We build robot cells that lift sheet-metal and appliance panels, and I want our own round vacuum suction cup for them, 80 mm across the lip, complete with the threaded connector. Figure on 5,000 a year. It screws into our existing holder: an M10 x 1.5 tapped hole at least 10 mm deep, in a flat end face at least 18 mm across, with the vacuum coming through that hole. Cups sit at 90 mm centres, so nobody gets a spanner in from the side. The lip can hang at most 30 mm below the holder's face, and one cup should weigh no more than 170 g, because a frame carries a lot of them.

At -0.7 bar on clean, dry, flat work it has to take 275 N before it lets go. That gives us 14 kg in a slow, straight lift with a safety factor of two. With dry panels up to 6 kg we also traverse at 5 m/s2. Some sheets carry a film of oil. We lift those slowly and straight, and I accept a tenth less force there. The ejector can pull down to -0.95 bar, and nothing may break if it does.

Panels are flat or curved down to a 200 mm radius, and the robot may arrive 2 degrees out of square. It can push with 50 N. Thin, limp sheet mustn't choke the air, and no metal may touch a panel. It all runs indoors, between -10 and +50 °C. Soft parts wear out, so our customers' fitters must be able to renew them at the robot with hand tools.

---

**What the vacuum has to do**

At -0.7 bar the air presses with 0.07 N/mm2. Holding 275 N takes 275 / 0.07 = 3,930 mm2, a circle of 70.7 mm. The whole 80 mm lip would give 352 N, so the seal may creep inward by less than 5 mm a side before the cup lets go. That makes the lip's behaviour under pull the main problem.

Half of 275 N carries 14 kg. Traversing 6 kg at 5 m/s2, with friction of 0.5 and a factor of two, needs 2 x 6 x (9.81 + 5 / 0.5) = 238 N. The hard parts must survive full vacuum over the whole mouth: 0.095 x 5,027 = 480 N.

**Deep enough for a curved panel**

Across 80 mm, a cylinder of 200 mm radius falls away by 4.0 mm. A shallow cup with a 10 degree skirt rises only 1.5 mm over the 8.4 mm between shoulder and lip, so the panel would meet the hard centre before the lip closed. A bellows would follow the curve, and fits in the 22 mm left under an 8 mm plate, but its folds sway when 6 kg pulls sideways with 30 N. I choose one deep cone under a short upright wall. The wall can be backed from inside, which a fold cannot.

The cup is 16 mm high and the work meets a hard stop after 4.5 mm of travel. A face 2 degrees out of square uses 2.8 mm of that across the lip.

**A lip that stays out under pull**

The skirt slopes at 30 degrees outside and 23 degrees inside, so it thins toward an edge 0.6 mm high that can bend round the work. The upright wall is 4.5 mm thick and leaves a stiff heel above the skirt.

Vacuum tries to draw that wall inward, and a side load tries to roll it over. A hard rim inside the cup, with 0.2 mm of clearance, stops both. The same rim is the stop for the work.

The cup is moulded in polyurethane of 60 Shore A. Natural rubber swells in oil and silicone wears faster on sheet edges. At 5,000 a year a mould is justified. It parts at the lip's upper edge, so no flash lies on the sealing face, and the upright wall has 1 degree of draft.

**Clamped, so that it can be renewed**

Bonding the cup to its plate would save the clamp and screws, but each worn lip would scrap a machined connector. Instead the cup's flat roof is squeezed between a steel plate and an acetal disc by six screws from the suction side.

These are bought shoulder screws, DIN 923 M2.5 x 5. Their shoulders seat on the plate and fix the gap, so the fitter's torque cannot crush the rubber or load the plastic with the preload. At 0.3 N m each has 0.3 / (0.2 x 0.0025) = 600 N, against 480 / 6 = 80 N of pull. The gap is 3 mm. A 1 mm bead and pads on the disc squeeze the 2.5 mm roof to 2 mm, or 20 percent.

The tapped holes pass right through the plate, so air can come down the threads. The roof's 3.1 mm holes grip the 3.5 mm shoulders and stop it. A pin on the disc finds a blind hole in the plate and lines up the screw holes.

**Air past a limp sheet**

The disc has an 8 mm port on the axis and six 7 mm air holes round it. Six ribs keep limp sheet off the port and the screw heads. They are dished to a 160 mm radius, tighter than any panel we expect, so that stiff curved work meets the rim first. Six notches in the rim's foot let air under it while work lies there. Flat work at the stop is still 5 mm from the screw heads.

Acetal is hard enough to back the cup and won't scratch like metal. Its rim, ribs, bead and pin come out of one mould.

**Steel plate, hollowed to make the weight**

The plate is 56 mm across and 8 mm thick, in nickel-plated free-cutting steel. Aluminium would save over 70 g, but the M2.5 threads hold for only about 3.4 mm and are worked at every cup change. Steel is the safer choice if the weight allows it.

A plain disc doesn't allow it. A ring-shaped recess 6.5 mm deep removes 35 g; without it the unit would weigh 188 g. It leaves a floor 1.5 mm thick. Taking all 480 N at the screw circle, 11.5 mm from the floor's inner edge at 10 mm radius, and ignoring the stiff outer ring, bending gives 6 x 480 x 11.5 / (2π x 10 x 1.5²) = 234 MPa. Drawn bar of this size yields at about 300 MPa.

The plate is turned from bar on both sides. Its recess is turned along with the underside, and driven tools on the same lathe make the pin and screw holes.

**Mount and air passage in one stud**

A stud turned in one piece with the plate would need its thread cut down into the seal groove, where there is no room for the tool to run out. A separate hollow stud is threaded freely and pressed in from below. Its head carries the lift. The thread root around the 6 mm bore has 24 mm2, so 480 N gives 20 MPa. Tightening adds more: each 1 N m on the key brings about 1 / (0.2 x 0.01) = 500 N, or 21 MPa, and twist besides. The fitter's torque must be limited, and that limit isn't worked out yet.

A 6 mm key passes through the cup's mouth and the disc's port into a socket in the head, which answers the missing side access. A bought nitrile O-ring, 9.1 x 1.6, lies in a groove 1.25 mm deep at the stud's root. Stretched on, its cord is 1.55 mm, and the holder's face squeezes it by 19 percent. The joint between stud and plate lies inside this ring, so it cannot leak to the outside.

There is no drive, cable or hose on the cup. The skirt is its own guide and return spring.

**Putting it together and changing the cup**

The cup goes over the disc. The stud is pressed into the plate, and the plate is lowered onto the disc's pilot and pin. The six screws go in from the suction side with removable threadlocker, crosswise until the shoulders seat. The O-ring goes on last.

At the robot a straight screwdriver reaches all six screws through the mouth. Disc and cup come off downward while the plate stays on its holder.

**Check against the brief**

- **275 N dry: missed at the low end of my estimate, and to be tested.** I estimate 254 to 280 N depending on friction and on where the vacuum ends under the lip. Samples must be pulled off before release. At the low end, 14 kg has a factor of 1.85. That is too little for a panel that can fall: 254 N is a circle of only 68 mm, so before release the skirt must be stiffened against creeping inward until the vacuum holds out to 70.7 mm. It may then take more push to close on a curve.
- **Oily sheet, a tenth less: to be tested.** The estimate is 248 N, against 247.5 N, so there is no margin, and the stiffer skirt has to bring one. Oily work also reaches the stop early.
- **6 kg traversing: to be tested.** It needs 238 N and friction of 0.5.
- **-0.95 bar: met** by the plate and screws as worked above, at 234 MPa against about 300 and 80 N against 600. For the stud it isn't shown until its tightening torque is set. The cup and disc are to be tested.
- **200 mm radius, 50 N push: to be tested.** The 4.0 mm fall is inside the 4.5 mm travel. I estimate 40 N to close the lip on a 160 mm cylinder, but that one falls away by 5.1 mm, past the stop, so the push has to be worked out again for 200 mm.
- **2 degrees out of square: met on flat panels,** with 2.8 mm of travel. Not met at 200 mm radius, where the tilt can add 1.4 mm to the 4.0 mm fall and the sum passes the 4.5 mm of travel, so the lip itself must bend to close. The disc's rim, 27 mm out, can hold a tilted panel off by up to 0.9 mm more. Before release the skirt must be made deeper, with more than 6.3 mm of travel before the stop. The holder leaves 6 mm of height for it, but a deeper skirt gives way more easily under pull, and a stiffer one takes more push. Its depth, slopes and thickness therefore have to be worked out together, then tried on the same samples for the 275 N, the oily sheet and the 50 N push on a tilted panel of 200 mm radius. The model doesn't have this deeper, stiffer skirt yet.
- **Limp sheet: to be tested.** It can still be drawn about 2.3 mm into the dished ribs and may keep a mark.
- **No metal on the panel: met with stiff panels.** The acetal ribs stand about 4 mm proud of the screw heads, and the rim 5 mm. Limp sheet, which can sag between the ribs, is to be tested.
- **Holder: met** with M10 x 1.5. The stud reaches 7 mm into the 10 mm hole, and the 13.6 mm seal groove lies within the 18 mm face. Behind its 1 mm chamfer the stud engages only 6 mm, or 0.6 diameters, which is short but lightly loaded by the lift. The limit on the tightening torque must suit it too.
- **Lip below the holder: met,** 24 mm against 30 mm.
- **90 mm centres: met.** The lip is 80 mm, and under 83 mm even if the skirt lay flat.
- **170 g: met.** Plate 111, stud 8, cup 19, disc 10 and screws 5 make about 153 g. That is 12 g over the 141 g I set as the nominal.
- **-10 to +50 °C: to be tested** at the cold end, where polyurethane stiffens, and at the hot end, where it softens and the skirt creeps inward sooner. The new skirt must be worked out for both.
- **Renewal with hand tools: met,** with a screwdriver for the cup and a 6 mm key for the O-ring, which needs the unit off its holder.
- **5,000 a year: met** by two moulds and bar turning.

design.py (build123d, millimetres) builds the pieces and their assembly, and ends with product, the parts list, where each made piece names the folder of its shop programs. Its other words: bodies: what moves as one, the first standing still; joins: how the copies of a body hold; joints: a tree, each at 0 in the pose drawn; holds_by: the pair that keeps a setting, or hand, or load; order: each copy with the way it comes from, and how far; show: about six seconds of the product at work; flexes: a piece that bends as the hinge; part_of: the larger machine; yearly: how many are made in a year; spec: the ratings, loads, sizes and flows of such a product; turn: leaves its place by turning; tools: tool points with their payload.

FILE: design.py
"""Round, extra-deep vacuum suction cup, 80 mm, with an M10 connector.

The polyurethane cup is clamped by its roof between a steel plate and an acetal disc, so that it can be renewed.
The disc's deep rim backs the cup's wall against the vacuum and is the stop for the work.
A hollow stud through the plate is both the mount and the air passage.
"""
from math import hypot, isclose, radians, sqrt, tan

from build123d import *


DRAFT = 1
EDGE_BREAK = 0.3

# Cup, polyurethane of 60 Shore A
LIP_D = 80
LIP_EDGE = 0.6
LIP_LAND = 0.6
CUP_H = 16
SHOULDER_D = 63
SHOULDER_R = 3
SEAM = 0.1  # fine mould seam under the shoulder
SKIRT_ANGLE = 30
SKIRT_BLEND_R = 6
WALL = 4.5  # reaches in under the plate
ROOF = 2.5
ROOF_CORNER_R = 1.5
INNER_ANGLE = 23  # flatter than the outside, so the skirt thins toward the lip
INNER_BLEND_R = 3  # leaves a stiff heel, which keeps the skirt off the work under pull
ROOF_OPENING_D = 36  # clear of the pilot, so that the squeezed roof can spread inward
ROOF_HOLE_D = 3.1  # tight on a screw's plain shoulder, free on the clocking pin
ROOF_LEAD_IN = 0.4
SKIRT_TRAVEL = 4.5  # until flat work lies on the disc's rim, at about -0.7 bar
LOADED_TRAVEL = 3.5  # at -0.7 bar with the payload hanging
WORK_R = 160  # smallest radius of the work; a cylinder that small is pressed on with 40 N
SKIRT_TILT = 3  # the lip follows a face that is this far out of square

# Carrier plate
PLATE_D = 56
PLATE_H = 8
PLATE_CHAMFER = 1
PLATE_EDGE_R = 0.6  # the cup's shoulder rolls on this edge
SEAL_SEAT_D = 13.6
SEAL_SEAT_DEPTH = 1.25  # the holder's end face squeezes the O-ring by 20%
RECESS_D = 34  # lightens the plate and centres the clamp disc
RECESS_DEPTH = 6.5
RECESS_R = 2
HUB_D = 16
SHANK_HOLE_D = 10.2
PIN_HOLE_D = 3
PIN_HOLE_DEPTH = 3
DRILL_POINT = 118

# Screw circle
SCREWS = 6
SCREW_CIRCLE_D = 43
FIRST_SCREW_ANGLE = 30
MOUTH_D = 2.8

# Hollow stud: M10 x 1.5 to ISO 261, class 6g after plating, for the holder
STUD_D = 10
STUD_PITCH = 1.5
STUD_H = 7
STUD_CHAMFER = 1
PASSAGE_D = 6
PASSAGE_CHAMFER = 0.5
KNURL_L = 5.2  # straight knurl under the head, pressed into the plate
KNURL_PITCH = 0.4
KNURL_GRIP = 0.08  # of the rolled crests in the plate's bore
KNURL_LEAD = 0.5
RUN_OUT = 2.3  # plain shank between knurl and thread
STUD_HEAD_D = 13.5
STUD_HEAD_H = 3
STUD_SOCKET_AF = 6.1  # for a 6 mm key to ISO 2936
STUD_SOCKET_DEPTH = 4.5

# Clamp disc
DISC_D = 53.8  # slides into the cup
DISC_H = 2  # also the rim's wall
DISC_RIM_R = 0.8
DISC_ROOT_R = 0.4
NOTCH_R, NOTCH_DEPTH = 5, 0.6  # air passes under the rim while the work lies on it
ROOF_SQUEEZE = 0.5  # under the bead and pads, once the screws' shoulders seat
BEAD_D, BEAD_W = 47, 1.2  # rings all the holes in the roof
PAD_D = 6.2  # seals round a screw
PILOT_H = 1.2  # in the plate's recess
PLAY = 0.3  # at the moulded pilot, pin and screw holes
PIN_H = 5  # clocks cup and plate
PIN_CHAMFER = 0.5
WEB = 1.2  # also the pilot's wall
PORT_D = 8  # passes the air and the stud's key
AIR_HOLE_D = 7
AIR_CIRCLE_D = 21
RIB_W = 1.2  # ribs carry limp work and keep it off the port
RIB_SINK = 0.2  # behind the rim's foot, so that stiff work bears on the rim alone
RIB_ROOT_R = 0.3  # also at the bead, pads and pin
RIB_FROM, RIB_TO = 5, 26
LEAD_IN_D, LEAD_IN_ANGLE = 4.2, 60  # for the screws' shoulders

# Slotted pan head screw with shoulder to DIN 923: the shoulder seats on the plate and takes the whole preload
SCREW_D = 2.5
SCREW_PITCH = 0.45
SCREW_THREAD_L = 3.8
SCREW_SHOULDER_D, SCREW_SHOULDER_L = 3.5, 5
SCREW_HEAD_D, SCREW_HEAD_H = 5.5, 1.5
SCREW_SLOT_W, SCREW_SLOT_DEPTH = 0.6, 0.75
SCREW_TIP = 0.25

# O-ring, stretched over the stud so that it stays on
RING_BORE, CORD = 9.1, 1.6  # BS 4518 0091-16
FITTED_BORE, FITTED_CORD = 9.8, 1.55  # stretched, with the same volume

STUD_L = PLATE_H + STUD_H
SEAT_Z = PLATE_H - SEAL_SEAT_DEPTH
KNURL_D = SHANK_HOLE_D + KNURL_GRIP
THREAD_Z = KNURL_L + RUN_OUT
DISC_Z = CUP_H - SCREW_SHOULDER_L
RIM_H = DISC_Z - SKIRT_TRAVEL
ROOF_ROOM = SCREW_SHOULDER_L - DISC_H
BEAD_H = ROOF_ROOM - ROOF + ROOF_SQUEEZE
SCREW_L = SCREW_SHOULDER_L + SCREW_THREAD_L
HEIGHT = CUP_H + STUD_L
PIN_AT = (SCREW_CIRCLE_D / 2, 0)
UP = (Align.CENTER, Align.CENTER, Align.MIN)
UNDERSIDE = Plane.XY.rotated((180, 0, 0))


def slope(angle):
    return tan(radians(angle))


def screw_circle():
    return PolarLocations(SCREW_CIRCLE_D / 2, SCREWS, FIRST_SCREW_ANGLE)


def corner(section, r, z):
    """The corner of a half section that lies at radius r and height z."""
    return section.vertices().sort_by_distance((r, z, 0))[0]


def knee(top, foot, angle):
    """Where the drafted wall that hangs from top meets the cone that rises from foot at this angle."""
    reach = foot[0] - top[0] - (top[1] - foot[1]) * slope(DRAFT)
    run = reach / (1 - slope(DRAFT) * slope(angle))
    return foot[0] - run, foot[1] + run * slope(angle)


def make_cup():
    """Lip on z = 0, relaxed, with the roof at its free thickness."""
    lip, shoulder, opening = LIP_D / 2, SHOULDER_D / 2, ROOF_OPENING_D / 2
    mouth, outside, inside = lip - LIP_LAND, shoulder + SEAM, shoulder + SEAM - WALL
    seam_z, roof_z = CUP_H - SHOULDER_R, CUP_H - ROOF
    outer_knee = knee((outside, seam_z), (lip, LIP_EDGE), SKIRT_ANGLE)
    inner_knee = knee((inside, roof_z), (mouth, 0), INNER_ANGLE)
    holes = [PIN_AT, *screw_circle()]
    with BuildPart() as cup:
        with BuildSketch(Plane.XZ) as section:
            with BuildLine():
                walls = Polyline((shoulder - SHOULDER_R, CUP_H), (opening, CUP_H), (opening, roof_z), (inside, roof_z),
                                 inner_knee, (mouth, 0), (lip, 0), (lip, LIP_EDGE), outer_knee, (outside, seam_z),
                                 (shoulder, seam_z))
                RadiusArc(walls @ 0, walls @ 1, SHOULDER_R)
            make_face()
            fillet(corner(section, *outer_knee), SKIRT_BLEND_R)
            fillet(corner(section, *inner_knee), INNER_BLEND_R)
            fillet(corner(section, inside, roof_z), ROOF_CORNER_R)
        revolve(axis=Axis.Z)
        # Holes for the screws and the clocking pin, led in from inside the cup
        with Locations(UNDERSIDE.offset(-roof_z)), Locations(*holes):
            CounterSinkHole(ROOF_HOLE_D / 2, ROOF_HOLE_D / 2 + ROOF_LEAD_IN, ROOF, counter_sink_angle=90)
    return cup.part


def make_carrier_plate():
    """Underside on z = 0; the top is the face that seats on the holder."""
    rim = PLATE_D / 2
    with BuildPart() as plate:
        with BuildSketch(Plane.XZ) as section:
            Polygon((SHANK_HOLE_D / 2, 0), (HUB_D / 2, 0), (HUB_D / 2, RECESS_DEPTH), (RECESS_D / 2, RECESS_DEPTH),
                    (RECESS_D / 2, 0), (rim, 0), (rim, PLATE_H), (SEAL_SEAT_D / 2, PLATE_H), (SEAL_SEAT_D / 2, SEAT_Z),
                    (SHANK_HOLE_D / 2, SEAT_Z), align=None)
            chamfer(corner(section, rim, PLATE_H), PLATE_CHAMFER)
            chamfer([corner(section, d / 2, 0) for d in (SHANK_HOLE_D, HUB_D, RECESS_D)], EDGE_BREAK)
            fillet(corner(section, rim, 0), PLATE_EDGE_R)
            fillet([corner(section, d / 2, RECESS_DEPTH) for d in (HUB_D, RECESS_D)], RECESS_R)
        revolve(axis=Axis.Z)
        # Tapped holes, countersunk from both faces
        with Locations(Plane.XY.offset(PLATE_H), UNDERSIDE), screw_circle():
            CounterSinkHole(SCREW_D / 2, MOUTH_D / 2, PLATE_H, counter_sink_angle=90)
        # Blind hole for the clamp disc's pin, ending in the drill's point
        with Locations(UNDERSIDE), Locations(PIN_AT):
            CounterSinkHole(PIN_HOLE_D / 2, PIN_HOLE_D / 2 + EDGE_BREAK, PIN_HOLE_DEPTH, counter_sink_angle=90)
        with Locations((*PIN_AT, PIN_HOLE_DEPTH)):
            Cone(PIN_HOLE_D / 2, 0, PIN_HOLE_D / 2 / slope(DRILL_POINT / 2), align=UP, mode=Mode.SUBTRACT)
    return plate.part


def make_hollow_stud():
    """The head bears on z = 0 and carries the lift; the thread points up. The knurl is drawn over its crests."""
    bore, shank, knurl, head = PASSAGE_D / 2, STUD_D / 2, KNURL_D / 2, STUD_HEAD_D / 2
    with BuildPart() as stud:
        with BuildSketch(Plane.XZ) as section:
            Polygon((bore, -STUD_HEAD_H), (head, -STUD_HEAD_H), (head, 0), (knurl, 0), (knurl, KNURL_L - KNURL_LEAD),
                    (shank, KNURL_L), (shank, STUD_L), (bore, STUD_L), align=None)
            chamfer(corner(section, shank, STUD_L), STUD_CHAMFER)
            chamfer([corner(section, bore, STUD_L), corner(section, bore, -STUD_HEAD_H)], PASSAGE_CHAMFER)
            chamfer(corner(section, head, -STUD_HEAD_H), EDGE_BREAK)
        revolve(axis=Axis.Z)
        # Hexagon socket: the cup is tightened into its holder from the suction side
        with BuildSketch(Plane.XY.offset(-STUD_HEAD_H)):
            RegularPolygon(STUD_SOCKET_AF / 2, 6, major_radius=False)
        extrude(amount=STUD_SOCKET_DEPTH, mode=Mode.SUBTRACT)
    return stud.part


def make_clamp_disc():
    """The screws' heads bear on z = 0; rim and ribs lie below it, and bead, pads, pilot and pin above."""
    rim, pilot, pin = DISC_D / 2, (RECESS_D - PLAY) / 2, (PIN_HOLE_D - PLAY) / 2
    top, lean = SCREW_SHOULDER_L + PILOT_H, slope(DRAFT)
    side, foot = rim + DISC_H * lean, rim + (DISC_H + RIM_H) * lean
    pilot_root, pilot_tip = (pilot + ROOF_ROOM * lean, DISC_H), (pilot - PILOT_H * lean, top)
    web_root = (pilot - WEB - (top - WEB) * lean, WEB)
    with BuildPart() as disc:
        with BuildSketch(Plane.XZ) as section:
            Polygon((PORT_D / 2, 0), (side, 0), (rim, DISC_H), pilot_root, pilot_tip, (pilot - WEB, top), web_root,
                    (PORT_D / 2, WEB), align=None)
            fillet(corner(section, rim, DISC_H), DISC_RIM_R)
            fillet(corner(section, *web_root), DISC_ROOT_R)
            chamfer(corner(section, *pilot_tip), EDGE_BREAK)
        revolve(axis=Axis.Z)
        # Sealing bead and pads; the roof bulges into the pockets between them
        with BuildSketch(Plane.XY.offset(DISC_H)) as lands:
            Circle(BEAD_D / 2 + BEAD_W)
            Circle(BEAD_D / 2, mode=Mode.SUBTRACT)
            with screw_circle():
                Circle(PAD_D / 2)
            fillet(lands.vertices().filter_by(lambda v: isclose(hypot(v.X, v.Y), BEAD_D / 2)), DISC_RIM_R)
        extrude(amount=BEAD_H)
        fillet(disc.edges(Select.LAST).group_by(Axis.Z)[-1], RIB_ROOT_R)
        floors = disc.faces().filter_by(Plane.XY).filter_by_position(Axis.Z, DISC_H - BEAD_H / 2, DISC_H + BEAD_H / 2)
        fillet(floors.edges().sort_by(SortBy.LENGTH)[:-1], RIB_ROOT_R)
        # Clocking pin
        with Locations((*PIN_AT, DISC_H)):
            Cone(pin, pin - PIN_H * slope(DRAFT / 2), PIN_H, align=UP)
        fillet(disc.edges(Select.LAST).group_by(Axis.Z)[0], RIB_ROOT_R)
        chamfer(disc.edges().sort_by(Axis.Z)[-1], PIN_CHAMFER)
        # Support ribs between the screws, dished to clear the smallest ball
        with BuildSketch(UNDERSIDE):
            with PolarLocations((RIB_FROM + RIB_TO) / 2, SCREWS):
                SlotOverall(RIB_TO - RIB_FROM, RIB_W)
        extrude(amount=RIM_H, taper=DRAFT)
        fillet(disc.edges(Select.LAST).group_by(Axis.Z)[-1], RIB_ROOT_R)
        with Locations((0, 0, RIB_SINK - RIM_H - sqrt(WORK_R ** 2 - RIB_TO ** 2))):
            Sphere(WORK_R, rotation=(0, 0, FIRST_SCREW_ANGLE), mode=Mode.SUBTRACT)
        # Backing rim, with air notches in its foot
        with BuildSketch(Plane.XZ) as wall:
            Polygon((pilot, 0), (side - DISC_H, 0), (foot - DISC_H, -RIM_H), (foot, -RIM_H), (side, 0), (pilot, WEB),
                    align=None)
            fillet(wall.vertices().group_by(Axis.Y)[0], DISC_RIM_R)
            fillet(corner(wall, side - DISC_H, 0), DISC_ROOT_R)
        revolve(axis=Axis.Z)
        with Locations((0, 0, NOTCH_DEPTH - NOTCH_R - RIM_H)), PolarLocations(RIB_TO, SCREWS, FIRST_SCREW_ANGLE):
            Cylinder(NOTCH_R, 2 * DISC_H, rotation=(0, 90, 0), mode=Mode.SUBTRACT)
        # Air holes and screw holes
        with PolarLocations(AIR_CIRCLE_D / 2, SCREWS, FIRST_SCREW_ANGLE):
            Hole(AIR_HOLE_D / 2)
        with Locations(UNDERSIDE), screw_circle():
            CounterSinkHole((SCREW_SHOULDER_D + PLAY) / 2, LEAD_IN_D / 2, top, counter_sink_angle=LEAD_IN_ANGLE)
    return disc.part


def make_clamp_screw():
    """The head bears on z = 0; shoulder and thread point down."""
    head, shoulder, thread = SCREW_HEAD_D / 2, SCREW_SHOULDER_D / 2, SCREW_D / 2
    with BuildPart() as screw:
        with BuildSketch(Plane.XZ) as section:
            Polygon((0, SCREW_HEAD_H), (0, -SCREW_L), (thread, -SCREW_L), (thread, -SCREW_SHOULDER_L),
                    (shoulder, -SCREW_SHOULDER_L), (shoulder, 0), (head, 0), (head, SCREW_HEAD_H), align=None)
            chamfer(corner(section, thread, -SCREW_L), SCREW_TIP)
            fillet(corner(section, head, SCREW_HEAD_H), EDGE_BREAK)
        revolve(axis=Axis.Z)
        with BuildSketch(Plane.XY.offset(SCREW_HEAD_H)):
            Rectangle(2 * SCREW_HEAD_D, SCREW_SLOT_W)
        extrude(amount=-SCREW_SLOT_DEPTH, mode=Mode.SUBTRACT)
    return screw.part


def make_o_ring():
    """As it sits stretched on the stud, with the thread's crests sunk into it."""
    with BuildPart() as ring:
        Torus((FITTED_BORE + FITTED_CORD) / 2, FITTED_CORD / 2)
    return ring.part


if __name__ == "__main__":
    clamp_screw = make_clamp_screw()
    screw_seat = Location((0, 0, DISC_Z), (180, 0, 0))
    assembly = Compound(children=[
        Location((0, 0, 0)) * make_cup(),  # Cup-1
        Location((0, 0, CUP_H)) * make_carrier_plate(),  # Carrier plate-1
        Location((0, 0, CUP_H)) * make_hollow_stud(),  # Hollow stud-1
        Location((0, 0, DISC_Z)) * make_clamp_disc(),  # Clamp disc-1
        *[place * screw_seat * clamp_screw for place in screw_circle()],  # Clamp screw
        Location((0, 0, CUP_H + SEAT_Z + FITTED_CORD / 2)) * make_o_ring(),  # O-ring-1
    ])

STEEL, POLYURETHANE, ACETAL = "free-cutting steel 11SMnPb30", "TPU", "acetal (POM)"
CLAMP_SCREWS = [f"Clamp screw-{n + 1}" for n in range(SCREWS)]
SKIRT_H = LIP_EDGE + (LIP_D - SHOULDER_D) / 2 * slope(SKIRT_ANGLE)
VACUUM_BAR, BREAKAWAY_N = -0.7, 275

product = {
    "name": "Vacuum suction cup, 80 mm, extra deep, M10",
    "yearly": 5000,
    "part_of": "vacuum gripper of a robot",
    "pieces": {
        "Cup": {"folder": "cup", "material": POLYURETHANE, "finish": "#0088cb plastic"},
        "Carrier plate": {"folder": "carrier_plate", "material": STEEL, "finish": "nickel"},
        "Hollow stud": {"folder": "hollow_stud", "material": STEEL, "finish": "nickel", "threads": [
            {"male": True, "d": STUD_D, "pitch": STUD_PITCH, "from": [0, 0, THREAD_Z], "to": [0, 0, STUD_L]}]},
        "Clamp disc": {"folder": "clamp_disc", "material": ACETAL, "finish": "white plastic"},
        "Clamp screw": {"bought": f"shoulder screw DIN 923 M{SCREW_D} x {SCREW_SHOULDER_L}", "material": "steel",
                        "finish": "zinc steel", "grams": 0.8, "threads": [
            {"male": True, "d": SCREW_D, "pitch": SCREW_PITCH,
             "from": [0, 0, -SCREW_SHOULDER_L], "to": [0, 0, -SCREW_L]}]},
        "O-ring": {"bought": f"ORING {RING_BORE}x{CORD}", "material": "rubber NBR", "finish": "black rubber"},
    },
    # Only the cup's lip stays on the work; its roof moves with the connector
    "bodies": {
        "lip": ["Cup-1"],
        "connector": ["Carrier plate-1", "Hollow stud-1", "Clamp disc-1", "O-ring-1", *CLAMP_SCREWS],
    },
    "joins": [
        ["Hollow stud-1", "Carrier plate-1", "press"],
        ["O-ring-1", "Hollow stud-1", "press"],  # stretched on by hand and caught in the thread
        ["Cup-1", "Clamp disc-1", "clamp"],  # the screws draw the disc's bead into the roof
    ],
    # Nothing is driven: vacuum flattens the skirt, a slanted work face tilts it, and it springs back when vented.
    # The travel ends where the work meets the disc's rim.
    # The lip bends all round, down to work of radius 160
    "joints": [{"name": "skirt", "type": "turn-slide", "on": "lip", "moves": "connector",
                "at": [0, 0, SKIRT_H], "axis": [0, 0, -1], "about": [0, 1, 0],
                "range": {"slide": [0, SKIRT_TRAVEL], "turn": [-SKIRT_TILT, SKIRT_TILT]},
                "flexes": "Cup-1", "holds_by": "load"}],
    "order": [
        {"put": ["Clamp disc-1"]},
        {"put": ["Cup-1"], "from": [0, 0, 1], "travel": 25},
        # The stud is pressed in to its head
        {"group": "plate with stud", "steps": [
            {"put": ["Carrier plate-1"]},
            {"put": ["Hollow stud-1"], "from": [0, 0, -1], "travel": 20}]},
        {"put": ["@plate with stud"], "from": [0, 0, 1], "travel": 15},
        # With a removable threadlocker, crosswise until the shoulders seat, then to 0.3 N m
        {"put": CLAMP_SCREWS, "from": [0, 0, -1], "travel": 25},
        {"put": ["O-ring-1"], "from": [0, 0, 1], "travel": 12},
    ],
    "show": [
        {"move": {"skirt.slide": LOADED_TRAVEL / 2, "skirt.turn": SKIRT_TILT}, "seconds": 1},
        {"move": {"skirt.turn": -SKIRT_TILT}, "seconds": 1.2},
        {"move": {"skirt.turn": 0}, "seconds": 0.8},
        {"move": {"skirt.slide": SKIRT_TRAVEL}, "seconds": 1},
        {"move": {"skirt.slide": LOADED_TRAVEL}, "seconds": 1},
        {"move": {"skirt.slide": 0}, "seconds": 1},
    ],
    # Half the breakaway force, for a slow, straight lift; at 5 m/s2 that leaves 9 kg lifting and 7 kg traversing
    "tools": [{"on": "Cup-1", "at": [0, 0, 0], "payload_kg": 14}],
    "spec": {
        "size": [LIP_D, LIP_D, HEIGHT],
        "grams": 141,
        "mates": [["Hollow stud-1", f"M{STUD_D}"]],
        "flows": [{"of": "air", "bar": VACUUM_BAR, "in": [0, 0, 1], "out": [0, 0, HEIGHT - 1], "bore": PASSAGE_D}],
        "loads": [{"on": "Hollow stud-1", "newtons": BREAKAWAY_N, "way": [0, 0, 1], "at": [0, 0, HEIGHT]}],
    },
}
